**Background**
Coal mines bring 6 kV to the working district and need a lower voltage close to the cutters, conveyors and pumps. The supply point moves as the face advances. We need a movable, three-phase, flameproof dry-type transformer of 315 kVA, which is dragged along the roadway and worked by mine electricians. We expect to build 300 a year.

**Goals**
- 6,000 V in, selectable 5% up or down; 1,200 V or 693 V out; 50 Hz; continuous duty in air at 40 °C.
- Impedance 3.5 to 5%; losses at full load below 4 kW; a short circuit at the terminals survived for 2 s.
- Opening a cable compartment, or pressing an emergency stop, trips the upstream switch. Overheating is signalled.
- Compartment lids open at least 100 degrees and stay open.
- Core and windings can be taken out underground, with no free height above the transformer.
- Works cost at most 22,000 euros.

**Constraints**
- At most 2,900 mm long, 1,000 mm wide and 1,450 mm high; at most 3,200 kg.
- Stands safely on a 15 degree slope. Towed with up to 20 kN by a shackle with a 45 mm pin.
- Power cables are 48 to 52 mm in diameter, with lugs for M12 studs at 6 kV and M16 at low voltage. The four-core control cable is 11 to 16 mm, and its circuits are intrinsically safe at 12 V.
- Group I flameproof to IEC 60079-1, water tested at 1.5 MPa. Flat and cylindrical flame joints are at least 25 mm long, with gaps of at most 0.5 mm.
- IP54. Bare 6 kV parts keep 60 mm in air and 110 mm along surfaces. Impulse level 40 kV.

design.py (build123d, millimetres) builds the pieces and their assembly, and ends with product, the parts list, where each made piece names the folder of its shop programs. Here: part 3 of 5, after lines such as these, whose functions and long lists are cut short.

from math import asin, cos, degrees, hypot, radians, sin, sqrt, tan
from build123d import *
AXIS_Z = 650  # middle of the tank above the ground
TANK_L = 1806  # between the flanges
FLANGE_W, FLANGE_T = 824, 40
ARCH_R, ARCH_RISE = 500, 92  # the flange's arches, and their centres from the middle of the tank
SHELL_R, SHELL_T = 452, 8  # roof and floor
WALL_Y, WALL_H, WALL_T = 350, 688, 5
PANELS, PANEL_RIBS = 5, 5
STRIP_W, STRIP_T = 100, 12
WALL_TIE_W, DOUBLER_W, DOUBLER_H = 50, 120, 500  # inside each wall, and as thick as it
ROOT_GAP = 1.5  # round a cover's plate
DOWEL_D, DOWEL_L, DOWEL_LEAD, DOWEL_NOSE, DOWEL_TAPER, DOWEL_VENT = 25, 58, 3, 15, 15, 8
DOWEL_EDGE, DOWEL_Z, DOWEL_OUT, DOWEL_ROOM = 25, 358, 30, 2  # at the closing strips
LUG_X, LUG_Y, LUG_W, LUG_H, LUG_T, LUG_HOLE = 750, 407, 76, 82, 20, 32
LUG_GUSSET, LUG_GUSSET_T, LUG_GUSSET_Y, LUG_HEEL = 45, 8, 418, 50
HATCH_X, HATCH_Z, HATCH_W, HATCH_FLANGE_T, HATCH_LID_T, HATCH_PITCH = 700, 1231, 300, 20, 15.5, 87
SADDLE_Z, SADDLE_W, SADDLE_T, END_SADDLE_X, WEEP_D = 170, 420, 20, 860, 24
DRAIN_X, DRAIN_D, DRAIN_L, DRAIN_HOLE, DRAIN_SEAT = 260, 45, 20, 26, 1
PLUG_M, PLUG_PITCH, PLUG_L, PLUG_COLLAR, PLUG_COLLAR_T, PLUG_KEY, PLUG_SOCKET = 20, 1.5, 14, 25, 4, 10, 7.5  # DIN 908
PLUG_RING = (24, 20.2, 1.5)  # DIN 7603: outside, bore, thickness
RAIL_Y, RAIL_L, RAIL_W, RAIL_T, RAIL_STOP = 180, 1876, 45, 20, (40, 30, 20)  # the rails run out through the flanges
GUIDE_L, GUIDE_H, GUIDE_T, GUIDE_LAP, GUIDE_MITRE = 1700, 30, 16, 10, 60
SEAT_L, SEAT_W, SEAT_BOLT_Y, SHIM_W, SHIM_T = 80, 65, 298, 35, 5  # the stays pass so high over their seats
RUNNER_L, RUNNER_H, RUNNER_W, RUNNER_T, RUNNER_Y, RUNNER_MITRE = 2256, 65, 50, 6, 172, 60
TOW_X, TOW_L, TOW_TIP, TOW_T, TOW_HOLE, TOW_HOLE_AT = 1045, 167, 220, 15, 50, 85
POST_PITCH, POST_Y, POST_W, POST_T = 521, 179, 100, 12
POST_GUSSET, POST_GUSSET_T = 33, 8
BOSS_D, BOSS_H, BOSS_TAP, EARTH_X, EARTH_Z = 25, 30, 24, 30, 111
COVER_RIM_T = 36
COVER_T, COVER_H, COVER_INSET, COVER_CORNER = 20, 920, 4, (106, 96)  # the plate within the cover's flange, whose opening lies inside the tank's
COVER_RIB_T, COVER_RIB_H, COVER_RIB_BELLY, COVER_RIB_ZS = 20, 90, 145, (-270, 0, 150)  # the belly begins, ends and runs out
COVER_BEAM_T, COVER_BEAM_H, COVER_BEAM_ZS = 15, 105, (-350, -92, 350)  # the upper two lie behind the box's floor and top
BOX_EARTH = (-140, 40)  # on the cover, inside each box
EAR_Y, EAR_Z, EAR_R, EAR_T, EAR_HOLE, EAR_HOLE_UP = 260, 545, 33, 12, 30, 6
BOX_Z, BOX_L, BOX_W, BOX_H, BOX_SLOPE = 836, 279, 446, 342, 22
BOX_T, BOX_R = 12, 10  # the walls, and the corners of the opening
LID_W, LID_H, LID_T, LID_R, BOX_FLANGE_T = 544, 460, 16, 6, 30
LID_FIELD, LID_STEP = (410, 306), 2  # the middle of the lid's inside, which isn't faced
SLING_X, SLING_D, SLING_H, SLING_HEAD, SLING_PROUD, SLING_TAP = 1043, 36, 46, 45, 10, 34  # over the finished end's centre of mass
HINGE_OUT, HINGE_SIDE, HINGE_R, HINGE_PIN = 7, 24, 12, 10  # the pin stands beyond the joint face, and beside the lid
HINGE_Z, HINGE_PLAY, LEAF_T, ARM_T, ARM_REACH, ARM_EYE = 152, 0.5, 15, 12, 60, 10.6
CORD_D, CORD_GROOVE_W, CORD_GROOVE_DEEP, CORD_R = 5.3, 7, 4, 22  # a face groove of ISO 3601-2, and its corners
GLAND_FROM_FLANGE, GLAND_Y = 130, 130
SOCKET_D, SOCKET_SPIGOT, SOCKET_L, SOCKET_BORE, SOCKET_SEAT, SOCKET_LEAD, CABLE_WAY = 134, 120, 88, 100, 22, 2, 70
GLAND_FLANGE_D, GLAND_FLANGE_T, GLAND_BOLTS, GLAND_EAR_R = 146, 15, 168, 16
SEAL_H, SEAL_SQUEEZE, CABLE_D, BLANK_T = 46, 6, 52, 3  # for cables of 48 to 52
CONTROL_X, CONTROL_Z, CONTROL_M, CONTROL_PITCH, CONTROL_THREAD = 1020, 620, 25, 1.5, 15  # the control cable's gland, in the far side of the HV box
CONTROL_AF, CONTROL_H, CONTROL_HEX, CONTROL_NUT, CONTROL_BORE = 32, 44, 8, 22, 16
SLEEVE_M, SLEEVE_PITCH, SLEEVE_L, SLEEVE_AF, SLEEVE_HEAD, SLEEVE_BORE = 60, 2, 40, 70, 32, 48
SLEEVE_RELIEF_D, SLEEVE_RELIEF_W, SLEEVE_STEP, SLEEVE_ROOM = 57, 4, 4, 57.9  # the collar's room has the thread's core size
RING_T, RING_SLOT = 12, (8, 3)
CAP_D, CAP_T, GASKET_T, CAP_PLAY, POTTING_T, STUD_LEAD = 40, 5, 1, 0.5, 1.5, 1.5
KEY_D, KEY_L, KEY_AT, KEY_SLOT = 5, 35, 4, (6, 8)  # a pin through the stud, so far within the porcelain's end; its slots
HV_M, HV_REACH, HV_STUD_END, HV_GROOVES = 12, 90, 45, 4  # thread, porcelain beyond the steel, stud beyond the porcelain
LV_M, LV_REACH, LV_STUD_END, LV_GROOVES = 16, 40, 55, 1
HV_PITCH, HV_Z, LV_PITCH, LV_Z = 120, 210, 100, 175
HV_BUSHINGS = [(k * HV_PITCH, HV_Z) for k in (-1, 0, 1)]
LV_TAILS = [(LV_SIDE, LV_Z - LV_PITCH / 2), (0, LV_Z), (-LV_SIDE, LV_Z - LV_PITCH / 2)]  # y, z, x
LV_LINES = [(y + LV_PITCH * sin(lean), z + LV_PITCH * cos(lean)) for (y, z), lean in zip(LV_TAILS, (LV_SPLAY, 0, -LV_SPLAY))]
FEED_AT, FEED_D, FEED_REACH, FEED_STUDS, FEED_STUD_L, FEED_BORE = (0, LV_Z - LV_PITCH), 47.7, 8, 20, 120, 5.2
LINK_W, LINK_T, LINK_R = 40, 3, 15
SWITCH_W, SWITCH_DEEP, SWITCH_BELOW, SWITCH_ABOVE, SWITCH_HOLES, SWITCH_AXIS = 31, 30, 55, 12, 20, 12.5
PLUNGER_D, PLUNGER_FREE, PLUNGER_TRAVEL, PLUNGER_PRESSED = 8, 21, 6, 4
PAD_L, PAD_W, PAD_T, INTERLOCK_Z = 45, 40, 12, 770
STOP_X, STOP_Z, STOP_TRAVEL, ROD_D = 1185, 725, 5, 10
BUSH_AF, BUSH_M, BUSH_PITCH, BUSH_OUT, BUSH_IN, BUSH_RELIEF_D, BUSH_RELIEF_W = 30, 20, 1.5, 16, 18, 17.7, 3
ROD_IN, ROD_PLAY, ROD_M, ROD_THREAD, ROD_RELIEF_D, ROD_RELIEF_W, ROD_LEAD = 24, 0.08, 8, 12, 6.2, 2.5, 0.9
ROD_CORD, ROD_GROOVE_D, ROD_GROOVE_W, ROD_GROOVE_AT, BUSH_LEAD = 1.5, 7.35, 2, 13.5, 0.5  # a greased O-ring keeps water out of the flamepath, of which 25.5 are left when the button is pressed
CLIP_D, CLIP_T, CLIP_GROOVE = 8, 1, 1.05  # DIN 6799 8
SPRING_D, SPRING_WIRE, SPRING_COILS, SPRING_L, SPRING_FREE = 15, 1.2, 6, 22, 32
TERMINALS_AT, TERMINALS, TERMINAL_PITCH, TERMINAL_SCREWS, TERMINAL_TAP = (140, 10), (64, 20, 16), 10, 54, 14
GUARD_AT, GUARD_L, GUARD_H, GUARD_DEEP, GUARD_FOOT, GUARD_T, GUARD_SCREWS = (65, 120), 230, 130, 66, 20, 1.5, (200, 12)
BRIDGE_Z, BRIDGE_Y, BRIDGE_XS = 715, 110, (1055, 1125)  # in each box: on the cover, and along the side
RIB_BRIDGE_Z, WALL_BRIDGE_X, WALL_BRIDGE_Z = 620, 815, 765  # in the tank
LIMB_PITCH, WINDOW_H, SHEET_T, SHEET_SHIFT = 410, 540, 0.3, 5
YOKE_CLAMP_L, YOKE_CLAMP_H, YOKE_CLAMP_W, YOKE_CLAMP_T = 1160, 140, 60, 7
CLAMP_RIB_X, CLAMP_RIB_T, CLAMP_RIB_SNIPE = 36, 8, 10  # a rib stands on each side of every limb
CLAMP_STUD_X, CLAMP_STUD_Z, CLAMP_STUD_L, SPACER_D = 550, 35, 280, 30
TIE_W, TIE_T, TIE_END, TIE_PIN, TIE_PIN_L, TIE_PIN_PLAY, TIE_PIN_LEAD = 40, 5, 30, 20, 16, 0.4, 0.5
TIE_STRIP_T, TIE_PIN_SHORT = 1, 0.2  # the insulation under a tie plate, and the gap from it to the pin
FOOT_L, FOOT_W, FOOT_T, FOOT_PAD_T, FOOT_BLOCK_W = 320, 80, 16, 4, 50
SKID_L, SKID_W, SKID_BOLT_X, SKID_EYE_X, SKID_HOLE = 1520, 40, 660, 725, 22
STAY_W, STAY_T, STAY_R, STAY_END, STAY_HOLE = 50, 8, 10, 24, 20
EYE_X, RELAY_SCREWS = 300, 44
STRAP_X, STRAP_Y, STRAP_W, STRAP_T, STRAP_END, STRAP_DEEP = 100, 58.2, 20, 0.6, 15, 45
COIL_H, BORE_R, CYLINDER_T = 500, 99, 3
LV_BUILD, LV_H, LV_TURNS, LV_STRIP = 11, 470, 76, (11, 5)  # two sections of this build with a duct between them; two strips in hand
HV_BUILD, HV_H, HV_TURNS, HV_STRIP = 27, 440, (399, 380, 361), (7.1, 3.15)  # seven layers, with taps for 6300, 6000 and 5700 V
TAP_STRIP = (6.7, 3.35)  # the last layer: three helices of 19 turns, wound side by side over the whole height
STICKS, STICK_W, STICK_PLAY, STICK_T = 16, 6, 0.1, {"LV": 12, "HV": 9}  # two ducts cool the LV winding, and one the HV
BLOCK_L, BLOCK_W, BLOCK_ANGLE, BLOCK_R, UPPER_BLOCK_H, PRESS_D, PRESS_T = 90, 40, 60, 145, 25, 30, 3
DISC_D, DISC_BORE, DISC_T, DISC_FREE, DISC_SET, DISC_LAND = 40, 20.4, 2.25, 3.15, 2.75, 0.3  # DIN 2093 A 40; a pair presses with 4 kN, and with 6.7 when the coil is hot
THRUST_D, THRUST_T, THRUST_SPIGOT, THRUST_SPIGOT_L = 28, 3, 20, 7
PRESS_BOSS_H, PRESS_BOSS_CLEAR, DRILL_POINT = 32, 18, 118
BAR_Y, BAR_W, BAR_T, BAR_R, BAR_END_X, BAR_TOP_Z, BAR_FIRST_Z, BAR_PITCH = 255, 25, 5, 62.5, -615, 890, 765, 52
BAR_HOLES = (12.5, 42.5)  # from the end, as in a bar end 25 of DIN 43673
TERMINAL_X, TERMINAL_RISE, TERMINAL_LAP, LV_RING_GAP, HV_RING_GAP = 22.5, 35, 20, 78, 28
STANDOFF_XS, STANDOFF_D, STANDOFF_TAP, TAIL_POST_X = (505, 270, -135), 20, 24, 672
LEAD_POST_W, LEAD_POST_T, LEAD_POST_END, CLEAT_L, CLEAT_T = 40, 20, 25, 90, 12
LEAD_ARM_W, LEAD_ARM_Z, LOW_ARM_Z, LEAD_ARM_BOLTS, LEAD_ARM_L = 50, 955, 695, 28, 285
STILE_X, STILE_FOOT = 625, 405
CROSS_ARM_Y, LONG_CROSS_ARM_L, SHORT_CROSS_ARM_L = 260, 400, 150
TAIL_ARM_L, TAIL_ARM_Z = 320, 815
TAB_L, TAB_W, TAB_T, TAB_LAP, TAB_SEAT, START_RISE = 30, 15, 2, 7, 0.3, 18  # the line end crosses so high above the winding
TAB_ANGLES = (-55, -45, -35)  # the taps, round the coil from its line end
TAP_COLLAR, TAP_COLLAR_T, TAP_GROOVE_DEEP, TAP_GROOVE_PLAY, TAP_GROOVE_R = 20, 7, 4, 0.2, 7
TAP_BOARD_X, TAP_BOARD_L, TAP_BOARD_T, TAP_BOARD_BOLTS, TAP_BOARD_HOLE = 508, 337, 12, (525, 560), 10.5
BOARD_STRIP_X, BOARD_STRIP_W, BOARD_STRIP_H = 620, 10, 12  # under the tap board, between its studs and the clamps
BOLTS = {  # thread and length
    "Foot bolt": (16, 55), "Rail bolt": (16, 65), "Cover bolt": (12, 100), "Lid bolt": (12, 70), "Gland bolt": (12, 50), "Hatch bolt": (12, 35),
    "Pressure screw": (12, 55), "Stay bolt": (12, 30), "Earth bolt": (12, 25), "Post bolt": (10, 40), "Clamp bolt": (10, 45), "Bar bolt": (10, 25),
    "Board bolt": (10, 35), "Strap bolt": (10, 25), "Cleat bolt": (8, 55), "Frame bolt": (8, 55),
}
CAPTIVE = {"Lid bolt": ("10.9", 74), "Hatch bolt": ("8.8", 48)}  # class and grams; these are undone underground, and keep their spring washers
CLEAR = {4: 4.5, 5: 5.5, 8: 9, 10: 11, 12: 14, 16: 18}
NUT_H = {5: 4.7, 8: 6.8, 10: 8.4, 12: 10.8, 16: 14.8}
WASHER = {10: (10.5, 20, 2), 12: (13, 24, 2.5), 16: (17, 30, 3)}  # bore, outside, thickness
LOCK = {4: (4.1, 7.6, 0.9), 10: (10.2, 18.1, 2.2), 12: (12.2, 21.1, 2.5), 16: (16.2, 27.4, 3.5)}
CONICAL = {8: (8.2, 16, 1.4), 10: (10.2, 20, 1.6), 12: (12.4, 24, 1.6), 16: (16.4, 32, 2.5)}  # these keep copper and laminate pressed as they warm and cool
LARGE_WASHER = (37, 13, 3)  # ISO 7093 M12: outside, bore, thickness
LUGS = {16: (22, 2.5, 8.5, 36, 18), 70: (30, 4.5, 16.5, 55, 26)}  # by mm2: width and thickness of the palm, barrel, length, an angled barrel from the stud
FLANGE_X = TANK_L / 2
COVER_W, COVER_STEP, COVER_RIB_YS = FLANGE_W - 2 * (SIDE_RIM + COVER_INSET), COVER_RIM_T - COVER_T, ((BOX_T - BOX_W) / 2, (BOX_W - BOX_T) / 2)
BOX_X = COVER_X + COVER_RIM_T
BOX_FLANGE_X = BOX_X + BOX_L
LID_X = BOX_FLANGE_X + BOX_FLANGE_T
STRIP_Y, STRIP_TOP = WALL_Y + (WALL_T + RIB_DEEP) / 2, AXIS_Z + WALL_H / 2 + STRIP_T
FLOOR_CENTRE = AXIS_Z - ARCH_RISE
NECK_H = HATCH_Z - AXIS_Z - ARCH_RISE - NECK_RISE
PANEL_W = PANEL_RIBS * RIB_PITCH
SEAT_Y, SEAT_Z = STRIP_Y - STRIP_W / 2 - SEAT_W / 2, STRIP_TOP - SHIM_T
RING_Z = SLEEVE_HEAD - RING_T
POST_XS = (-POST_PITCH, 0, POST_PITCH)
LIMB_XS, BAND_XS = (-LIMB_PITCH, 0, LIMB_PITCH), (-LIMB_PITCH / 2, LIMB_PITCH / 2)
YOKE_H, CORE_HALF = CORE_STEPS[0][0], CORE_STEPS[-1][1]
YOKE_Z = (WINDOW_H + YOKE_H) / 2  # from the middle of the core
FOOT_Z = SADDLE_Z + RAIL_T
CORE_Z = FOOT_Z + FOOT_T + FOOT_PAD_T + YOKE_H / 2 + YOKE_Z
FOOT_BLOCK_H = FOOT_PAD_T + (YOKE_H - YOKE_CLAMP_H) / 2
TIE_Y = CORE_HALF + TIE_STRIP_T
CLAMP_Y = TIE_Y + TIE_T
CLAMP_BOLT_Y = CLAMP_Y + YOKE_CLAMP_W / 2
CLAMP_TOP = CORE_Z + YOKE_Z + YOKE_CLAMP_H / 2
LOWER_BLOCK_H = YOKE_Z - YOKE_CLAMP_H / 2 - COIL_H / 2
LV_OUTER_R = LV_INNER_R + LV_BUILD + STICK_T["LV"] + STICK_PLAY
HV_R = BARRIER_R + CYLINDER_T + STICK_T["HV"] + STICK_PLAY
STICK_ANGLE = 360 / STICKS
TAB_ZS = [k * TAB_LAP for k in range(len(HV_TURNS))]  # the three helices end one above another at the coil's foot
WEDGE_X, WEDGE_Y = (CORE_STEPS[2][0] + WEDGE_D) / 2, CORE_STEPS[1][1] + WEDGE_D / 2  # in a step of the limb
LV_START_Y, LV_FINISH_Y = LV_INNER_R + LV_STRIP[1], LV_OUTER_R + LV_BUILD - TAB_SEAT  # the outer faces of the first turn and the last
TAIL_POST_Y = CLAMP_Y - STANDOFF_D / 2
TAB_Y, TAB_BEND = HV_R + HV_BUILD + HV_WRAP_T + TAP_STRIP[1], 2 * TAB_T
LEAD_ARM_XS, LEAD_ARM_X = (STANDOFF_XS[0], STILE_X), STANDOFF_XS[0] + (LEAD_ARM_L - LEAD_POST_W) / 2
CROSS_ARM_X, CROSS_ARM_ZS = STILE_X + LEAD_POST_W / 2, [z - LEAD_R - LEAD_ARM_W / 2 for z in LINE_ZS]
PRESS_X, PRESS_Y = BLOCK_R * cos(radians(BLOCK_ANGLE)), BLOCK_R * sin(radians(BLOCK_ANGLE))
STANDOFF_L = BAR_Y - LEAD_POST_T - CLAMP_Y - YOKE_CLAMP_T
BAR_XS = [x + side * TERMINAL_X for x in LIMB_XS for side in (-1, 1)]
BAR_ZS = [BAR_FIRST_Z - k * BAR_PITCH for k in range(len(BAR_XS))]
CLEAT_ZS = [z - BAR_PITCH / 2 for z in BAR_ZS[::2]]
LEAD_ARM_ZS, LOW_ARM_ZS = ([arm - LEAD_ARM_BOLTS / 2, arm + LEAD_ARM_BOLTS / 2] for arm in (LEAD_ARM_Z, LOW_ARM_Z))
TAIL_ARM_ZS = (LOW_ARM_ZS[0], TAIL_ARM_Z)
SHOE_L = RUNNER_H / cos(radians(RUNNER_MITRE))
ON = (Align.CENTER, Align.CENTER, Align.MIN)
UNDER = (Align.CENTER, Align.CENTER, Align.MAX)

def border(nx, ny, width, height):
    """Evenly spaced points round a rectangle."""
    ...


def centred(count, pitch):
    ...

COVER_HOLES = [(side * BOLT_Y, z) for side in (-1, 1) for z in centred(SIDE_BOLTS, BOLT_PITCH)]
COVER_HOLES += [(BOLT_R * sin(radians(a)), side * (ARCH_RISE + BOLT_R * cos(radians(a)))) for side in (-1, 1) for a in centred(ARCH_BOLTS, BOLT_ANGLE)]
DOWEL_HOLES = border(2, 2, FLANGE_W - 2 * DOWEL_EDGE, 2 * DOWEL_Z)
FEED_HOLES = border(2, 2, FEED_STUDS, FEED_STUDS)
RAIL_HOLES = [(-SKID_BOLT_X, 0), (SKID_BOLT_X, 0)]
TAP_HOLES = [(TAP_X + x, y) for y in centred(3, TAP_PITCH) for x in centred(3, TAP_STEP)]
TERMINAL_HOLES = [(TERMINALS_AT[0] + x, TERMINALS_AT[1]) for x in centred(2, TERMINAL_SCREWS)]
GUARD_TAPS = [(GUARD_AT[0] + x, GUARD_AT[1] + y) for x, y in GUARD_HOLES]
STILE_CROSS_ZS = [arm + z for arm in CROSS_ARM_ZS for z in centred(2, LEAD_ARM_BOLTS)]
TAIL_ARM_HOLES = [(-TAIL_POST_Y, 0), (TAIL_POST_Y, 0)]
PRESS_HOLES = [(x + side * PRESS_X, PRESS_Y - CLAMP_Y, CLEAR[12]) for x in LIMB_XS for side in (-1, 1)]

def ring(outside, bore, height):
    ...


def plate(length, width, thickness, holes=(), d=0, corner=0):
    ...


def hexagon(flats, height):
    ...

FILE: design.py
def make_control_gland():
    """z = 0 bears on the box. It is shut by its blanking disc, as the transformer is shipped."""
    with BuildPart() as gland:
        Cylinder(CONTROL_M / 2, CONTROL_THREAD, align=UNDER)
        chamfer(gland.edges().group_by(Axis.Z)[0], CONTROL_PITCH / 2)
        Cylinder(CONTROL_AF / 2 - 2, CONTROL_H, align=ON)
        add(hexagon(CONTROL_AF, CONTROL_HEX))
        with Locations((0, 0, CONTROL_H - CONTROL_NUT)):
            add(hexagon(CONTROL_AF, CONTROL_NUT))
        Hole(CONTROL_BORE / 2)
        with Locations((0, 0, CONTROL_H - CONTROL_NUT / 2)):
            Cylinder(CONTROL_BORE / 2, BLANK_T)
    return gland.part


def make_o_ring(line):
    """As it lies in its groove before the joint squeezes it by a quarter; z = 0 is the flange's face."""
    path = Pos(0, 0, CORD_D / 2 - CORD_GROOVE_DEEP) * line().wire()
    with BuildPart() as seal:
        with BuildSketch(Plane(path @ 0, z_dir=path % 0)):
            Circle(CORD_D / 2)
        sweep(path=path)
    return seal.part


def make_rod_o_ring():
    with BuildPart() as seal:
        Torus((ROD_GROOVE_D + ROD_CORD) / 2, ROD_CORD / 2)
    return seal.part


def make_drain_plug():
    with BuildPart() as plug:
        Cylinder(PLUG_M / 2, PLUG_L, align=UNDER)
        Cylinder(PLUG_COLLAR / 2, PLUG_COLLAR_T, align=ON)
        chamfer(plug.edges().group_by(Axis.Z)[0] + plug.edges().group_by(Axis.Z)[-1], PLUG_PITCH / 2)
        with BuildSketch(Plane.XY.offset(PLUG_COLLAR_T)):
            RegularPolygon(PLUG_KEY / 2, 6, major_radius=False)
        extrude(amount=-PLUG_SOCKET, mode=Mode.SUBTRACT)
    return plug.part


def make_plug_ring():
    return ring(*PLUG_RING)


def make_cable_lug(section, m, angled=False, second=0):
    """A crimped tube lug, about its stud; the barrel points to +x, or to +z if it is angled. A second hole may lie so far behind the first."""
    width, thickness, barrel, length, offset = LUGS[section]
    with BuildPart() as lug:
        with Locations((-second, 0)):
            Cylinder(width / 2, thickness, align=ON)
            Box(second + offset, width, thickness, align=(Align.MIN, Align.CENTER, Align.MIN))
        with Locations(Location((offset, 0, 0)) if angled else Location((offset - 3, 0, barrel / 2 + 0.5), (0, 90, 0))):
            Cylinder(barrel / 2, length - offset + (10 if angled else 3), align=ON)
        with Locations(*{(0, 0), (-second, 0)}):
            Hole(WASHER[m][0] / 2)
    return lug.part


def make_rod_clip():
    with BuildPart() as clip:
        add(ring(2 * CLIP_D, CLIP_D, CLIP_T))
        Box(CLIP_D, 6.5, CLIP_T, align=(Align.MIN, Align.CENTER, Align.MIN), mode=Mode.SUBTRACT)
    return clip.part


def make_eye_bolt():
    """DIN 580 M16."""
    with BuildPart() as eye:
        Cylinder(8, 27, align=UNDER)
        Cylinder(17.5, 10, align=ON)
        with Locations(Location((0, 0, 32), (90, 0, 0))):
            Torus(24, 6.5)
    return eye.part


def make_switch_body():
    """Its back lies on z = 0, the plunger points to +y, the wires enter from -y."""
    with BuildPart() as body:
        with Locations((0, -SWITCH_BELOW, 0)):
            Box(SWITCH_W, SWITCH_BELOW + SWITCH_ABOVE, SWITCH_DEEP, align=(Align.CENTER, Align.MIN, Align.MIN))
        fillet(body.edges().filter_by(Axis.Z), 2)
        with GridLocations(SWITCH_HOLES, 0, 2, 1):
            Hole(2.15)
        with Locations(Location((0, -SWITCH_BELOW, SWITCH_DEEP / 2), (90, 0, 0))):
            Cylinder(10, 18, mode=Mode.SUBTRACT)
        with Locations(Location((0, SWITCH_ABOVE, SWITCH_AXIS), (90, 0, 0))):
            Cylinder(PLUNGER_D / 2 + 0.1, 2 * (PLUNGER_TRAVEL + 9), mode=Mode.SUBTRACT)
    return body.part


def make_switch_plunger():
    with BuildPart() as plunger:
        with Locations(Location((0, PLUNGER_FREE, SWITCH_AXIS), (90, 0, 0))):
            Cylinder(PLUNGER_D / 2, PLUNGER_FREE - SWITCH_ABOVE + 8, align=ON)
    return plunger.part


def make_temperature_relay():
    with BuildPart() as relay:
        add(plate(RELAY_SCREWS + 12, 30, 2, [(x, 0) for x in centred(2, RELAY_SCREWS)], CLEAR[4], corner=6))
        Cylinder(14, 22, align=ON)
    return relay.part


def make_terminal_block():
    length, width, height = TERMINALS
    with BuildPart() as block:
        add(plate(length, width, 4, [(x, 0) for x in centred(2, TERMINAL_SCREWS)], CLEAR[4]))
        Box(4 * TERMINAL_PITCH + 2, width, height, align=ON)
        with Locations((0, 0, height)):
            with GridLocations(TERMINAL_PITCH, width / 2, 4, 2):
                Cylinder(2.8, 4, align=UNDER, mode=Mode.SUBTRACT)  # wells of the clamping screws
    return block.part


# Where the copies stand, what joins them, and the order in which they go in

X, Y, Z = Vector(1, 0, 0), Vector(0, 1, 0), Vector(0, 0, 1)
HV_END, LV_END = BOTH = Location(), Rot(0, 0, 180)
OVER = Rot(180, 0, 0)
PLACES, JOINS = {}, []


def at(x=0, y=0, z=0, up=Z, along=None):
    """A piece's place: where its origin lies, and the ways of its z and x axes."""
    return Plane((x, y, z), x_dir=along or (Y if abs(up.X) > 0.9 else X), z_dir=up).location


def both(*spots):
    """These places, and the same turned half round the tank's middle."""
    return [half * spot for half in BOTH for spot in spots]


def point(spot, x=0, y=0, z=0):
    return [round(v, 3) for v in (spot * Pos(x, y, z)).position]


def way(spot, direction=Z):
    return [round(v, 6) for v in (spot * Pos(direction)).position - spot.position]


def named(piece):
    return [copy for copy in PLACES if copy.rpartition("-")[0] == piece]


def join(kind, copies, others):
    """Joins each copy to the nearest of the others."""
    for copy in copies:
        JOINS.append([copy, min(others, key=lambda other: (PLACES[other].position - PLACES[copy].position).length), kind])


def put(steps, piece, spots, come=Z, travel=60, sideways=0, then=(), **joins):
    """Places copies of a piece and joins them. Each comes in from its own direction come; inside a channel it first goes sideways.
    The rest of its way out of tank or box is given by then, as for the HV end."""
    copies, ways = [], {}
    for spot in spots:
        copies.append(f"{piece}-{len(named(piece)) + 1}")
        PLACES[copies[-1]] = spot
        moves = [(0, sideways if spot.position.Y > 0 else -sideways, 0)] if sideways else [tuple(point(BOTH[spot.position.X < 0], *move)) for move in then]
        ways.setdefault((tuple(way(spot, come)), *moves), []).append(copies[-1])
    for (direction, *moves), names in ways.items():
        steps.append({"put": names, "path": [[v * travel for v in direction], *moves]} if moves else {"put": names, "from": direction, "travel": travel})
    for kind, others in joins.items():
        join(kind, copies, others)
    return copies


def form(steps, how, piece, spots, **joins):
    """Copies that are wound, laced or poured where they stay."""
    copies = put([], piece, spots, **joins)
    steps.append({"put": copies, "in_place": how})
    return copies


def bolt(steps, piece, spots, grip=None, sideways=0, nuts_sideways=0, conical=False, nut="Nut", flanged=False, on_copper=False, then=()):
    """Bolts on spring washers, or on their own flanges, at these faces, with nuts behind the grip if there is one. A nut on copper has a washer too."""
    m, length = BOLTS[piece]
    washer, sizes = ("Conical washer", CONICAL) if conical else ("Spring washer", LOCK)
    if piece not in CAPTIVE and not flanged:
        put(steps, f"{washer} M{m}", spots, travel=5, sideways=sideways)
    bolts = put(steps, piece, [spot * Pos(0, 0, 0 if flanged else sizes[m][2]) for spot in spots], travel=length + 1, sideways=sideways, then=then)
    if grip:
        seats = [spot * Pos(0, 0, -grip) * OVER for spot in spots]
        if on_copper:
            seats = pile(steps, seats, [(f"{washer} M{m}", sizes[m][2])], length - grip)
        put(steps, f"{nut} M{m}", seats, travel=length - grip, sideways=nuts_sideways)
    return bolts


def screw(steps, length, spots, then=()):
    """M4, on spring washers."""
    put(steps, "Spring washer M4", spots, travel=5, then=then)
    put(steps, f"Screw M4x{length}", [spot * Pos(0, 0, LOCK[4][2]) for spot in spots], travel=length + 2, then=then)


def pile(steps, spots, layers, travel):
    """Threads pieces onto studs, one on another; layers are (piece, thickness). Gives the faces on top."""
    for piece, thickness in layers:
        if piece:
            put(steps, piece, spots, travel=travel)
        spots, travel = [spot * Pos(0, 0, thickness) for spot in spots], travel - thickness
    return spots


def group(name, steps, come, travel):
    return [{"group": name, "steps": steps}, {"put": ["@" + name], "from": list(come), "travel": travel}]


def earth_bolts(steps, bosses):
    faces = pile(steps, [PLACES[boss] * Pos(0, 0, BOSS_H) for boss in bosses], [("Brass washer M12", WASHER[12][2])] * 2, 10)
    bolt(steps, "Earth bolt", faces)


def tank():
    """Skid and shell are MAG welded all round, and the flamepaths faced afterwards."""
    steps = []
    runners = put(steps, "Runner", both(at(0, RUNNER_Y, RUNNER_H / 2)))
    tows = put(steps, "Tow plate", both(at(TOW_X, 0, RUNNER_H - TOW_T)), weld=runners[:1])
    join("weld", tows, runners[1:])
    tips = [at(RUNNER_L / 2, side * (RUNNER_Y + RUNNER_W / 2), RUNNER_H) for side in (-1, 1)]
    put(steps, "Runner shoe", both(*[tip * Rot(0, RUNNER_MITRE - 90, 0) * Pos(-SHOE_L / 2, 0, -RUNNER_T) for tip in tips]), come=X, weld=runners)
    posts = put(steps, "Post", both(*[at(x, POST_Y, RUNNER_H) for x in POST_XS]), weld=runners)
    gussets = put(steps, "Post gusset", both(*[at(x - POST_GUSSET_T / 2, POST_Y + POST_T / 2, RUNNER_H, X) for x in POST_XS]), come=Y, weld=posts)
    join("weld", gussets, runners)
    put(steps, "Earth boss", both(at(-EARTH_X, POST_Y + POST_T / 2, EARTH_Z, Y)), weld=posts)
    floor = put(steps, "Floor", [at(0, 0, FLOOR_CENTRE, -Z)], come=-Z, travel=200)
    join("weld", posts + gussets, floor)
    put(steps, "Drain boss", [at(DRAIN_X, 0, FLOOR_CENTRE - SHELL_R + DRAIN_SEAT, -Z)], weld=floor)
    saddles = put(steps, "Saddle", [at(x - SADDLE_T / 2, 0, SADDLE_Z, X) for x in (-END_SADDLE_X, *POST_XS, END_SADDLE_X)], come=Y, travel=200, weld=floor)
    rails = put(steps, "Rail", both(at(0, RAIL_Y, SADDLE_Z)), travel=200)
    for rail in rails:
        join("weld", saddles, [rail])
    put(steps, "Rail stop", [at((SKID_L + RAIL_STOP[0]) / 2, y, FOOT_Z) for y in (RAIL_Y, -RAIL_Y)], weld=rails)
    put(steps, "Rail guide", both(at(0, RAIL_Y + RAIL_W / 2, FOOT_Z - GUIDE_LAP)), weld=rails)  # welded from below only
    sills = put(steps, "Closing strip", both(at(0, STRIP_Y, AXIS_Z - WALL_H / 2 - STRIP_T)), weld=floor)
    panels, end_panels, last = [], [], []
    for k, x in enumerate(centred(PANELS, PANEL_W)):
        spot = at(x, WALL_Y, AXIS_Z) * Rot(0, 0 if k else 180, 0)
        at_end = k in (0, PANELS - 1)
        pair = put(steps, "Wall end panel" if at_end else "Wall panel", both(spot), come=Y, travel=120, weld=sills)
        JOINS.extend([a, b, "weld"] for a, b in zip(pair, last))
        panels, end_panels, last = panels + pair, end_panels + pair * at_end, pair
    doublers = put(steps, "Wall doubler", both(*[at(x, WALL_Y, AXIS_Z, -Y) for x in centred(2, TANK_L - DOUBLER_W)]), weld=end_panels)
    join("weld", panels + doublers, put(steps, "Wall tie", both(at(0, WALL_Y, AXIS_Z, -Y))))
    put(steps, "Wire bridge", [at(x, WALL_T - WALL_Y, WALL_BRIDGE_Z, Y, Z) for x in (WALL_BRIDGE_X, -WALL_BRIDGE_X)], weld=doublers)
    eaves = put(steps, "Closing strip", both(at(0, STRIP_Y, STRIP_TOP - STRIP_T)))
    join("weld", panels, eaves)
    put(steps, "Stay seat", both(*[at(x, SEAT_Y, SEAT_Z - STRIP_T) for x in (-CLAMP_STUD_X, CLAMP_STUD_X)]), weld=eaves)
    roof = put(steps, "Roof", [at(0, 0, AXIS_Z + ARCH_RISE)])
    join("weld", eaves, roof)
    flanges = put(steps, "Tank flange", both(at(FLANGE_X, 0, AXIS_Z, X)))
    join("weld", end_panels + doublers, flanges)
    for flange in flanges:
        join("weld", floor + roof + sills + eaves, [flange])
    neck = put(steps, "Hatch neck", [at(HATCH_X, 0, HATCH_Z - NECK_H)], travel=100, weld=roof)
    put(steps, "Hatch flange", [at(HATCH_X, 0, HATCH_Z)], weld=neck)
    lugs = put(steps, "Lifting lug", both(*[at(x - LUG_T / 2, LUG_Y, STRIP_TOP + LUG_H, X) for x in (-LUG_X, LUG_X)]), come=X, travel=100, weld=eaves)
    join("weld", lugs, roof)
    feet = [at(x + side * LUG_T / 2, LUG_GUSSET_Y + side * LUG_GUSSET_T / 2, STRIP_TOP, Y * -side, X * side) for x in (-LUG_X, LUG_X) for side in (-1, 1)]
    join("weld", put(steps, "Lug gusset", both(*feet), come=Y, travel=260, weld=lugs), eaves)
    return steps


def wind(steps, piece, foot, *terminals):
    """Each terminal is brazed to the free strip, clear of all insulation, before its turn is laid down."""
    brazed = []
    winding = put(brazed, piece, [foot])
    ends = [put(brazed, terminal, spots, come=come, solder=winding) for terminal, spots, come in terminals]
    steps += [{"group": f"{winding[0]} brazed", "steps": brazed}, {"put": [f"@{winding[0]} brazed"], "in_place": "wound"}]
    return winding, ends[0]

def coil(x):
    """One phase, wound from the inside outward, and impregnated as a whole."""
    steps, middle, from_foot = [], at(x, 0, CORE_Z), {"come": -Z, "travel": COIL_H + 20}
    foot, lv_foot, hv_foot = (middle * Pos(0, 0, -height / 2) for height in (COIL_H, LV_H, HV_H))
    under = put(steps, "LV cylinder", [foot])
    for section, end, place in (("inner", "start", (-TERMINAL_X, -LV_START_Y)), ("outer", "finish", (TERMINAL_X, -LV_FINISH_Y))):
        spot = lv_foot * at(*place, LV_H, Z, -X)
        winding, terminal = wind(steps, f"LV {section} coil", lv_foot, (f"LV {end}", [spot], Z))
        join("glue", under, winding)
        form(steps, "wound", f"LV {end} tape", [spot], glue=terminal)
        put(steps, f"LV {section} ring", [middle * Rot(0, 0, -90) * turn * Pos(0, 0, LV_H / 2) for turn in (Location(), OVER)], glue=winding)
        if section == "inner":
            under = put(steps, "LV duct mat", [middle], **from_foot, glue=winding)
    # The cured barrier is slid on, and sticks dressed to the duct are driven in under it; the sticks of all three ducts stand in line
    barrier = put(steps, "Barrier cylinder", [foot], **from_foot)
    sticks = [foot * Rot(0, 0, k * STICK_ANGLE) * Pos(LV_OUTER_R + LV_BUILD + STICK_T["LV"] / 2, 0) for k in range(STICKS)]
    join("glue", put(steps, "LV duct stick", sticks, **from_foot, glue=winding), barrier)
    under = put(steps, "HV duct mat", [middle], **from_foot, glue=barrier)
    hv_foot *= Rot(0, 0, STICK_ANGLE / 2)  # the line end lies between two sticks
    for z in (HV_H, (HV_H - COIL_H) / 2):
        under += put(steps, "HV ring", [hv_foot * Rot(0, 0, 90) * Pos(0, 0, z)], **from_foot)
    spot = hv_foot * at(0, HV_R, HV_H + START_RISE, Y)
    ends = [hv_foot * Rot(0, 0, turn) * Pos(0, TAB_Y, z) for turn, z in zip(TAB_ANGLES, TAB_ZS)]
    winding, terminal = wind(steps, "HV coil", hv_foot, ("HV start", [spot], -Y), ("HV tab", [end * at(0, 0, -TAB_BEND, Y, -X) for end in ends], Z))
    join("glue", under, winding)
    form(steps, "wound", "HV start tape", [spot], glue=terminal)
    form(steps, "wound", "HV return tape", [end * Pos(0, -TAP_STRIP[1] / 2, TAB_LAP) for end in ends[1:]], glue=winding)
    return steps


def clamp_yoke(steps, piece, level, yoke):
    """Boards, channels, bands, and four studs through spacers; level is -1 for the lower yoke and 1 for the upper."""
    z, web = CORE_Z + level * YOKE_Z, CLAMP_Y + YOKE_CLAMP_T
    put(steps, "Clamp board", both(at(0, CORE_HALF, z, Y, X * level)), glue=yoke)
    for half in BOTH:
        welded = []
        clamp = put(welded, piece, [half * at(0, CLAMP_Y, z)])
        put(welded, "Standoff", [half * at(x, web + STANDOFF_L, z, Y) for x in STANDOFF_XS], weld=clamp)
        put(welded, "Standoff", [at(-TAIL_POST_X, point(half, y=TAIL_POST_Y)[1], z, -X)], weld=clamp)
        put(welded, "Tie pin", [half * at(x, TIE_Y + TIE_PIN_SHORT + TIE_PIN_L, z, -Y) for x in LIMB_XS], come=-Z, weld=clamp)
        if level < 0:
            put(welded, "Foot block", [half * at(x, CLAMP_BOLT_Y, z - YOKE_CLAMP_H / 2, -Z) for x in LIMB_XS[::2]], weld=clamp)
        else:
            put(welded, "Pressure boss", [half * at(x, PRESS_Y, z - YOKE_CLAMP_H / 2 + YOKE_CLAMP_T) for x, _, _ in PRESS_HOLES], come=Y, weld=clamp)
        put(welded, "Clamp rib", [half * at(x + side * CLAMP_RIB_X - CLAMP_RIB_T / 2, web, z, X) for x in LIMB_XS for side in (-1, 1)], come=X, weld=clamp)
        name = f"{clamp[0]} welded"
        over_skid = [point(half, y=TIE_T + 2), [0, 0, FOOT_BLOCK_H + 2]] * (level < 0)
        steps += [{"group": name, "steps": welded}, {"put": ["@" + name], "path": [*over_skid, point(half, y=120)]}]
    # Cramps at the three limbs press the channels onto the yoke with 24 kN while the bands are wound, to 6 kN a leg, and cured.
    # The spacers are then faced to the gap between the webs, at most 0.05 under it, and the nuts tightened to 80 N m.
    form(steps, "wound", "Yoke band", [at(x, 0, z, X) for x in BAND_XS], tie=yoke)
    studs = [(x, z + dz) for x in (-CLAMP_STUD_X, CLAMP_STUD_X) for dz in (-CLAMP_STUD_Z, CLAMP_STUD_Z)]
    put(steps, "Clamp spacer", [at(x, -CLAMP_Y, height, Y, X if x > 0 else -X) for x, height in studs], come=X, travel=150)
    put(steps, "Clamp stud", [at(x, CLAMP_STUD_L / 2, height, Y) for x, height in studs], travel=CLAMP_STUD_L + 40)
    if level > 0:
        put(steps, "Stay", both(*[at(x, web, STRIP_TOP) for x in (-CLAMP_STUD_X, CLAMP_STUD_X)]), come=Y)
    faces = both(*[at(x, web + STAY_T * (height > STRIP_TOP), height, Y) for x, height in studs])
    pile(steps, faces, [("Conical washer M16", CONICAL[16][2]), ("Nut M16", NUT_H[16])], 60)


TAP_STUDS = [at(x, y, CLAMP_TOP, -Z, Y) for x, y in TAP_HOLES]
BAR_ENDS = [at(BAR_END_X + BAR_HOLES[0], -BAR_Y, z, Y, -X) for z in BAR_ZS]
RELAY = at(0, -CLAMP_BOLT_Y, CLAMP_TOP)
RING_ROOM = 1  # between two nuts, for a wire's ring terminal
COVER_FACE = at(BOX_X, 0, AXIS_Z, X)
BUSHINGS = {"HV": [COVER_FACE * Pos(*spot) for spot in HV_BUSHINGS], "LV": [LV_END * COVER_FACE * Pos(*spot) for spot in LV_LINES + LV_TAILS]}
STUDS = {"HV": (HV_M, HV_REACH, HV_STUD_END), "LV": (LV_M, LV_REACH, LV_STUD_END)}


def stud_layers(side):
    """What goes on either end of a stud: its shoulder on the porcelain, a plain washer, and the locked nut."""
    m = STUDS[side][0]
    return ([(f"{side} cushion", GASKET_T), (f"{side} cap", CAP_T), (f"Thin brass nut M{m}", m / 2)], (f"Brass washer M{m}", WASHER[m][2]),
            [(f"Conical washer M{m}", CONICAL[m][2]), (f"Brass nut M{m}", NUT_H[m])])


def lead_studs(steps, side, section, turns):
    """Each stud is bolted to its lead's lug in the open, counter-held on its thin nut, and goes into the tank on that lead."""
    (_, reach, stud_end), (shoulder, washer, locked) = STUDS[side], stud_layers(side)
    for spot, turn in zip(BUSHINGS[side], turns):
        built, inner_end = [], spot * Pos(0, 0, -SLEEVE_L - reach)
        rod = put(built, f"{side} stud", [spot])
        put(built, "Stud pin", [inner_end * at(-KEY_L / 2, 0, KEY_AT, X)], press=rod)
        faces = pile(built, [inner_end * OVER], [*shoulder, washer], stud_end + 5)
        pile(built, [faces[0] * Rot(0, 0, turn)], [(f"{side} lug", LUGS[section][1]), washer, *locked], stud_end)
        steps += group(f"{rod[0]} with lug", built, way(spot), 60)


def core_and_coils():
    steps, low, high = [], CORE_Z - YOKE_Z, CORE_Z + YOKE_Z
    feet = put(steps, "Core foot", [at(x, 0, FOOT_Z) for x in LIMB_XS[::2]])
    for skid in put(steps, "Core skid", both(at(0, RAIL_Y, FOOT_Z))):
        join("weld", feet, [skid])
    put(steps, "Foot pad", [at(x, 0, FOOT_Z + FOOT_T) for x in LIMB_XS[::2]], glue=feet)
    yoke = put(steps, "Yoke", [at(0, 0, low)])
    limbs = put(steps, "Outer limb", both(at(LIMB_PITCH, 0, CORE_Z)), travel=200, glue=yoke)
    limbs += put(steps, "Centre limb", [at(0, 0, CORE_Z)], travel=900, glue=yoke)
    strips = put(steps, "Tie strip", both(*[at(x, CORE_HALF, CORE_Z, Y) for x in LIMB_XS]), glue=limbs)
    put(steps, "Tie plate", both(*[at(x, TIE_Y, CORE_Z, Y) for x in LIMB_XS]), glue=strips)
    clamp_yoke(steps, "Lower clamp", -1, yoke)
    bolt(steps, "Foot bolt", both(*[at(x, CLAMP_BOLT_Y, low - YOKE_CLAMP_H / 2 + YOKE_CLAMP_T) for x in LIMB_XS[::2]]), sideways=60)
    turns = (BLOCK_ANGLE, 180 - BLOCK_ANGLE, 180 + BLOCK_ANGLE, -BLOCK_ANGLE)
    blocks = [at(x, 0, CORE_Z) * Rot(0, 0, turn) * Pos(BLOCK_R, 0) for x in LIMB_XS for turn in turns]
    put(steps, "Lower block", [spot * Pos(0, 0, -COIL_H / 2 - LOWER_BLOCK_H) for spot in blocks], come=X, travel=100, glue=named("Lower clamp"))
    for phase, x in zip("ABC", LIMB_XS):
        steps += group(f"coil {phase}", coil(x), Z, 760)
    wedges = [at(x + across, y, CORE_Z - COIL_H / 2) for x in LIMB_XS for across, y in border(2, 2, 2 * WEDGE_X, 2 * WEDGE_Y)]
    join("glue", put(steps, "Core wedge", wedges, travel=720, glue=limbs), named("LV cylinder"))
    upper = put(steps, "Upper block", [spot * Pos(0, 0, COIL_H / 2) for spot in blocks], travel=220, glue=named("HV ring"))
    put(steps, "Pressure plate", [spot * Pos(0, 0, COIL_H / 2 + UPPER_BLOCK_H) for spot in blocks], travel=220, glue=upper)
    rims = [spot * Pos(0, 0, COIL_H / 2 + UPPER_BLOCK_H + PRESS_T + DISC_SET) for spot in blocks]
    pads = pile(steps, rims, [("Disc spring pair", DISC_SET), ("Thrust pad", THRUST_T)], 220)
    yoke = form(steps, "laced", "Yoke", [at(0, 0, high, -Z)])
    join("glue", limbs, yoke)
    put(steps, "Core earth strap", [at(STRAP_X, STRAP_Y, CLAMP_TOP + STRAP_T, -Z, -X)], come=-Z)
    clamp_yoke(steps, "Upper clamp", 1, yoke)
    put(steps, "Thin nut M12", [spot * Pos(0, 0, YOKE_Z - YOKE_CLAMP_H / 2 + YOKE_CLAMP_T + PRESS_BOSS_H) for spot in blocks], travel=5, sideways=60)
    # The pressure screws are tightened in rounds until every pad has sunk 0.8 toward its block, and are locked
    put(steps, "Pressure screw", [spot * Pos(0, 0, BOLTS["Pressure screw"][1]) for spot in pads], travel=55, sideways=60)
    eyes = both(*[at(x, CLAMP_BOLT_Y, CLAMP_TOP) for x in (-EYE_X, EYE_X)])
    put(steps, "Eye bolt", eyes)
    put(steps, "Nut M16", [spot * Pos(0, 0, -YOKE_CLAMP_T) * OVER for spot in eyes], travel=25, sideways=60)
    bolt(steps, "Strap bolt", [at(STRAP_X, CLAMP_BOLT_Y, CLAMP_TOP + STRAP_T)], STRAP_T + YOKE_CLAMP_T, nuts_sideways=60, conical=True)
    put(steps, "Temperature relay", [RELAY])
    screw(steps, 8, [RELAY * Pos(x, 0, 2) for x in centred(2, RELAY_SCREWS)])

    posts = both(*[at(x, BAR_Y - LEAD_POST_T, CORE_Z, Y, -X) for x in STANDOFF_XS]) + [at(-TAIL_POST_X, y, CORE_Z, -X, -Y) for y, _ in TAIL_ARM_HOLES]
    put(steps, "Lead post", posts)
    bolt(steps, "Post bolt", [spot * Pos(0, z, LEAD_POST_T) for spot in posts for z in (-YOKE_Z, YOKE_Z)], conical=True)
    put(steps, "Lead arm", [at(LEAD_ARM_X, BAR_Y - LEAD_POST_T, z, -Y) for z in (LEAD_ARM_Z, LOW_ARM_Z)], come=X, travel=120)
    put(steps, "Long stile", [at(STILE_X, BAR_Y - LEAD_POST_T, STILE_FOOT, Y, -X)])
    for size, z in zip(("Long", "Long", "Short"), CROSS_ARM_ZS):
        put(steps, f"{size} cross arm", [at(CROSS_ARM_X, CROSS_ARM_Y, z, X)])
    put(steps, "Tail arm", [at(-TAIL_POST_X, 0, z, X) for z in TAIL_ARM_ZS], come=X, travel=2 * TAIL_ARM_L)
    # Bolts and nuts of both frames are glass-epoxy, locked with varnish, so that no metal floats beside the leads
    crossings = [at(x, BAR_Y, z, Y) for x in LEAD_ARM_XS for z in LEAD_ARM_ZS + LOW_ARM_ZS]
    crossings += [at(-TAIL_POST_X - LEAD_POST_T, y, z, -X) for y, _ in TAIL_ARM_HOLES for z in TAIL_ARM_ZS]
    put(steps, "Frame bolt", crossings)
    put(steps, "Frame nut", [spot * Pos(0, 0, -2 * LEAD_POST_T) * OVER for spot in crossings], travel=15)
    put(steps, "Frame bolt", [at(CROSS_ARM_X - LEAD_POST_W, BAR_Y - LEAD_POST_T / 2, z, -X) for z in STILE_CROSS_ZS], sideways=60)
    for end, x in zip("axbycz", BAR_XS):
        put(steps, f"LV bar {end}", [at(x, -BAR_Y, BAR_TOP_Z, -Y)])
    bolt(steps, "Bar bolt", [at(x, -BAR_Y - BAR_T, BAR_TOP_Z - down, -Y) for x in BAR_XS for down in BAR_HOLES], 2 * BAR_T, conical=True, on_copper=True)
    cleats = [at(-x, -BAR_Y - BAR_T, z, -Y) for x, heights in zip(STANDOFF_XS, (CLEAT_ZS, CLEAT_ZS[1:], CLEAT_ZS[2:])) for z in heights]
    put(steps, "Bar cleat", cleats)
    bolt(steps, "Cleat bolt", [spot * Pos(0, 0, CLEAT_T) for spot in cleats], CLEAT_T + BAR_T + LEAD_POST_T, conical=True)
    put(steps, "Bar lug", BAR_ENDS)
    bolt(steps, "Bar bolt", [at(BAR_END_X + along, -BAR_Y - BAR_T, z, -Y) for z in BAR_ZS for along in BAR_HOLES], BAR_T + LUGS[70][1], conical=True, on_copper=True)

    board = []
    put(board, "Tap board", [at(TAP_BOARD_X + TAP_BOARD_L / 2, 0, CLAMP_TOP)])
    put(board, "Board strip", [at(BOARD_STRIP_X, 0, CLAMP_TOP, -Z)], glue=named("Tap board"))
    seats = [at(x, y, CLAMP_TOP + TAP_BOARD_T - TAP_GROOVE_DEEP) for x, y in TAP_HOLES]
    tops = pile(board, seats, [("Tap stud", TAP_COLLAR_T)], 60)
    locked = [("Conical washer M10", CONICAL[10][2]), ("Brass nut M10", NUT_H[10])]
    pile(board, TAP_STUDS, [("Brass washer M10", WASHER[10][2]), locked[0], ("Thin brass nut M10", 5), ("Tap lug", LUGS[16][1]), *locked], 30)
    put(board, "Tap link", [tops[4]])  # on the middle row: 6000 V
    pile(board, [spot * Pos(0, 0, LINK_T * (k % 3 == 1)) for k, spot in enumerate(tops)], locked, 30)
    steps += group("tap board", board, Z, 80)
    seats = [at(x, side * CLAMP_BOLT_Y, CLAMP_TOP) for x in TAP_BOARD_BOLTS for side in (-1, 1)]
    put(steps, "Nut M10", [spot * Pos(0, 0, -YOKE_CLAMP_T) * OVER for spot in seats], travel=2, sideways=60)
    bolt(steps, "Board bolt", [spot * Pos(0, 0, TAP_BOARD_T) for spot in seats], conical=True)
    lead_studs(steps, "HV", 16, (90, 90, 90))
    lead_studs(steps, "LV", 70, (0, 90, 180, 180, 90, 0))

    steps = group("core and coils", steps, -X, 2200)
    faces = pile(steps, both(*[at(x, RAIL_Y, FOOT_Z + SKID_W) for x, _ in RAIL_HOLES]), [("Washer M16", WASHER[16][2])], 5)
    bolt(steps, "Rail bolt", faces, then=[(350, 0, 0)])
    seats = both(*[at(side * CLAMP_STUD_X, SEAT_BOLT_Y, SEAT_Z, Z, X * side) for side in (-1, 1)])
    put(steps, "Stay shim", seats, come=X, travel=SEAT_L)
    faces = pile(steps, [seat * Pos(0, 0, SHIM_T + STAY_T) for seat in seats], [("Large washer M12", LARGE_WASHER[2])], 5)
    bolt(steps, "Stay bolt", faces, then=[(SEAT_L, 0, 0), (0, 0, -100), (350, 0, 0)])
    return steps


# Places at the HV end; the LV end's are the same, turned
LID_FACE = at(LID_X + LID_T, 0, BOX_Z, X)
BOX_UNDERSIDE = at(BOX_FLANGE_X, 0, BOX_Z - BOX_H / 2) * Rot(0, -BOX_SLOPE, 0) * OVER
GLANDS = [BOX_UNDERSIDE * Pos(-GLAND_FROM_FLANGE, 0) * half * Pos(0, -GLAND_Y) for half in BOTH]
HINGE = at(LID_X + HINGE_OUT, -LID_W / 2 - HINGE_SIDE, BOX_Z)
INTERLOCK = at(LID_X - LID_STEP - PLUNGER_FREE + PLUNGER_PRESSED, BOX_W / 2 - BOX_T - PAD_T, INTERLOCK_Z, -Y, -Z)
STOP = at(STOP_X, BOX_W / 2, STOP_Z, Y)
STOP_SWITCH = at(STOP_X, BOX_W / 2 - ROD_IN - PLUNGER_FREE, STOP_Z - SWITCH_AXIS)
ON_PAD = Pos(0, SWITCH_ABOVE - PAD_L / 2, -PAD_T)
TERMINAL_BLOCK = COVER_FACE * Pos(*TERMINALS_AT)
BODIES = {"tank": []}


def bushing(spot, side):
    """A porcelain clamped and cemented in its sleeve, with a brass liner potted in its bore."""
    steps, (_, reach, _) = [], STUDS[side]
    length, slot_floor = SLEEVE_L + SLEEVE_HEAD + 2 * reach, spot * Pos(0, 0, KEY_SLOT[1] - SLEEVE_L - reach)
    sleeve = put(steps, "Bushing sleeve", [spot], glue=named(f"{side} cover"))  # threadlocker
    put(steps, "Collar cushion", [spot * Pos(0, 0, SLEEVE_STEP)])
    insulator = put(steps, f"{side} porcelain", [spot], travel=length)
    pile(steps, [spot * Pos(0, 0, RING_Z - GASKET_T)], [("Collar cushion", GASKET_T), ("Bushing ring", RING_T)], length)
    join("glue", form(steps, "poured", "Bushing cement", [spot * Pos(0, 0, SLEEVE_STEP) * OVER], glue=sleeve), insulator)
    liner = put(steps, f"{side} liner", [slot_floor], travel=length)
    join("glue", form(steps, "poured", f"{side} potting", [slot_floor], glue=insulator), liner)
    return steps


def fit_bushings(side):
    """All from the cable box, once the cover is bolted on. Each bushing is slid over its stud, which its lead lets back by 10, and screwed home.
    The stud is then drawn forward, turned by 45 degrees at most until its pin finds a slot, and tightened."""
    steps, (_, reach, stud_end), (shoulder, washer, locked) = [], STUDS[side], stud_layers(side)
    for k, spot in enumerate(BUSHINGS[side], 1):
        steps += group(f"{side} bushing {k}", bushing(spot, side), way(spot), 500)
    STUD_FACES[side] = faces = pile(steps, [spot * Pos(0, 0, SLEEVE_HEAD + reach) for spot in BUSHINGS[side]], shoulder, stud_end + 5)
    pile(steps, faces[:3], [washer, washer, *locked], stud_end)
    if side == "LV":
        # Star: two links meet on the middle stud, and the third is parked over the first. Washers level the outer studs.
        first, middle, last = faces[3:]
        for layer, (turn, bare) in enumerate(((-30, last), (210, first), (-30, last))):
            put(steps, "LV link", [middle * Rot(0, 0, turn) * Pos(LV_PITCH / 2, 0, layer * LINK_T)])
            put(steps, washer[0], [bare * Pos(0, 0, layer * LINK_T)])
        pile(steps, faces[3:], [(None, 3 * LINK_T), *locked], stud_end)
    return steps


def feed_through(spot):
    steps, length = [], SLEEVE_L + SLEEVE_HEAD + 2 * FEED_REACH
    sleeve = put(steps, "Bushing sleeve", [spot])
    body = put(steps, "Feed through", [spot], travel=length, glue=sleeve)
    put(steps, "Bushing ring", [spot * Pos(0, 0, RING_Z)])
    tops = [spot * Pos(x, y, SLEEVE_HEAD + FEED_REACH) for x, y in FEED_HOLES]
    put(steps, "Control stud", [top * Pos(0, 0, (FEED_STUD_L - length) / 2) for top in tops], travel=FEED_STUD_L, glue=body)
    ends = pile(steps, tops + [top * Pos(0, 0, -length) * OVER for top in tops], [("Brass nut M5", NUT_H[5])], 20)
    pile(steps, ends, [(None, RING_ROOM), ("Brass nut M5", NUT_H[5])], 15)
    return steps, (ends[:4], ends[4:])


def switch(steps, spot, name, pressed, then=()):
    """A bought switch goes in whole; its plunger is a body of its own."""
    body = put(steps, "Switch body", [spot], travel=40, then=then)
    BODIES[name] = put([], "Switch plunger", [spot * Pos(0, -pressed)])
    steps[-1]["put"] = body + BODIES[name]
    screw(steps, 40, [spot * Pos(x, 0, SWITCH_DEEP) for x in centred(2, SWITCH_HOLES)], then)


STUD_FACES, FEED_FACES = {}, {}  # where cables and wires are bolted
BRIDGES = {}  # on each cover: its rib, its face, and two on the side of its box


def end_cover_steps(side, end):
    """Cover and cable box are welded as one, and fitted out on the bench."""
    steps, face, out = [], end * COVER_FACE, way(end, X)
    rim = put(steps, "Cover flange", [face * Pos(0, 0, -COVER_RIM_T)])
    cover = put(steps, f"{side} cover", [face * Pos(0, 0, -COVER_T)], weld=rim)
    grid = face * Pos(-ROOT_GAP / 2, -ROOT_GAP / 2)  # beams and ribs are pushed against the ledge, and have their root gap at the other end
    beams = put(steps, "Cover beam", [grid * at(0, z - COVER_BEAM_T / 2, -COVER_T, Y) for z in COVER_BEAM_ZS], come=Y, weld=cover)
    ribs = put(steps, "Cover rib", [grid * at(y + COVER_RIB_T / 2, 0, -COVER_T, -X) for y in COVER_RIB_YS], come=Y, travel=120, weld=cover)
    join("weld", beams + ribs, rim)
    for rib in ribs:
        join("weld", beams, [rib])
    put(steps, "Cover ear", [face * Pos(EAR_Y, EAR_Z, -EAR_T), face * Pos(-EAR_Y, EAR_Z) * Rot(0, 180, 0)], come=Y, travel=120, weld=rim)
    boss = put(steps, "Earth boss", [face * Pos(*BOX_EARTH)], weld=cover)
    walls = put(steps, "Box side", [end * at(BOX_X, BOX_T - BOX_W / 2, BOX_Z, -Y)], come=X, weld=cover)
    walls += put(steps, "Button side" if side == "HV" else "Box side", [end * at(BOX_X, BOX_W / 2, BOX_Z, -Y)], come=X, weld=cover)
    near_rib = COVER_RIB_YS[side == "LV"]
    BRIDGES[side] = put(steps, "Wire bridge", [end * at(BOX_X - COVER_T - COVER_RIB_BELLY, near_rib, RIB_BRIDGE_Z, -X, -Z)], weld=ribs)
    BRIDGES[side] += put(steps, "Wire bridge", [end * at(BOX_X, BRIDGE_Y, BRIDGE_Z, X)], weld=cover)
    BRIDGES[side] += put(steps, "Wire bridge", [end * at(x, BOX_W / 2 - BOX_T, BRIDGE_Z, -Y) for x in BRIDGE_XS], weld=walls[1:])
    built, glands = [], [end * gland for gland in GLANDS]
    floor = put(built, "Box floor", [end * BOX_UNDERSIDE], weld=cover)
    sockets = put(built, "Gland socket", glands, weld=floor)
    put(built, "Gland flange", [gland * Pos(0, 0, SOCKET_L - GLAND_FLANGE_T) for gland in glands], weld=sockets)
    steps += group(f"{side} box floor", built, out, BOX_L + 20)
    top = put(steps, "Box top", [end * at(BOX_X + BOX_L / 2, 0, BOX_Z + BOX_H / 2 - BOX_T)], weld=cover)
    put(steps, "Sling boss", [end * at(SLING_X, 0, BOX_Z + BOX_H / 2 + SLING_PROUD)], weld=top)
    join("weld", walls, floor)
    join("weld", walls, top)
    flange = put(steps, "Box flange", [end * at(BOX_FLANGE_X, 0, BOX_Z, X)])
    join("weld", walls + floor + top, flange)
    put(steps, "Switch pad", [end * INTERLOCK * ON_PAD], come=Y, weld=flange)
    put(steps, "Hinge leaf", [end * HINGE * Pos(0, 0, z) for z in (HINGE_Z - LEAF_T, -HINGE_Z)], come=-Y, weld=flange)
    if side == "HV":
        put(steps, "Switch pad", [STOP_SWITCH * Rot(0, 0, 180) * ON_PAD], come=Y, weld=walls[1:])
    built, FEED_FACES[side] = feed_through(face * Pos(*FEED_AT))
    steps += group(f"{side} feed through", built, out, 400)
    put(steps, "Lock nut", [face * Pos(*FEED_AT, -COVER_T) * OVER], travel=200)
    earth_bolts(steps, boss)
    switch(steps, end * INTERLOCK, f"{side} interlock", PLUNGER_PRESSED)
    if side == "HV":
        put(steps, "Stop bush", [STOP], glue=walls[1:])  # threadlocker
        put(steps, "Control gland", [at(CONTROL_X, BOX_W / 2, CONTROL_Z, Y)])
        built = []
        rod = put(built, "Stop rod", [STOP])
        BODIES["stop button"] = rod + put(built, "Rod O-ring", [STOP * Pos(0, 0, ROD_GROOVE_AT)], come=-Z, travel=20)
        steps += group("stop rod", built, way(STOP), 60)
        BODIES["stop button"] += put(steps, "Rod clip", [STOP * Pos(0, 0, -BUSH_IN - CLIP_T)], come=-X, travel=20)
        put(steps, "Stop spring", [STOP * Pos(0, 0, BUSH_OUT)])
        BODIES["stop button"] += put(steps, "Stop button", [STOP * Pos(0, 0, BUSH_OUT + SPRING_L)], glue=rod)  # threadlocker
        past_switches = [(0, -100, 0), (BOX_L + BOX_FLANGE_T, 0, 0)]
        over_sill = [(0, 0, 42), *past_switches]
        switch(steps, STOP_SWITCH, "stop switch", 0, past_switches)
        put(steps, "Terminal block", [TERMINAL_BLOCK], then=over_sill)
        screw(steps, 12, [face * Pos(x, y, 4) for x, y in TERMINAL_HOLES], [(GUARD_DEEP, 0, 0), *over_sill])
        put(steps, "Control guard", [face * Pos(*GUARD_AT)], then=over_sill)
        screw(steps, 12, [face * Pos(x, y, GUARD_T) for x, y in GUARD_TAPS], past_switches)
    return close_end(side, end, steps) + fit_bushings(side)


def close_end(side, end, built):
    """The cover is slung in over the tow plate while cords lead the studs through its open bushing holes, and finds its place on four dowels."""
    steps, face, flanges = [], end * COVER_FACE, named("Tank flange")
    put(steps, "Dowel", [face * Pos(x, y, DOWEL_OUT - DOWEL_L - COVER_RIM_T) for x, y in DOWEL_HOLES], travel=DOWEL_L, press=flanges)
    # Like those of lids and hatch, the ring is only tacked into its groove with dabs of silicone adhesive
    put(steps, "Cover O-ring", [face * Pos(0, 0, -COVER_RIM_T)], glue=flanges)
    steps += [{"group": f"{side} end", "steps": built}, {"put": [f"@{side} end"], "path": [point(end, 60, 0, 0), [0, 0, 12], point(end, 300, 0, 0)]}]
    bolt(steps, "Cover bolt", [face * Pos(*hole) for hole in COVER_HOLES], COVER_RIM_T + FLANGE_T, nuts_sideways=480, nut="Cover nut", flanged=True)
    return steps
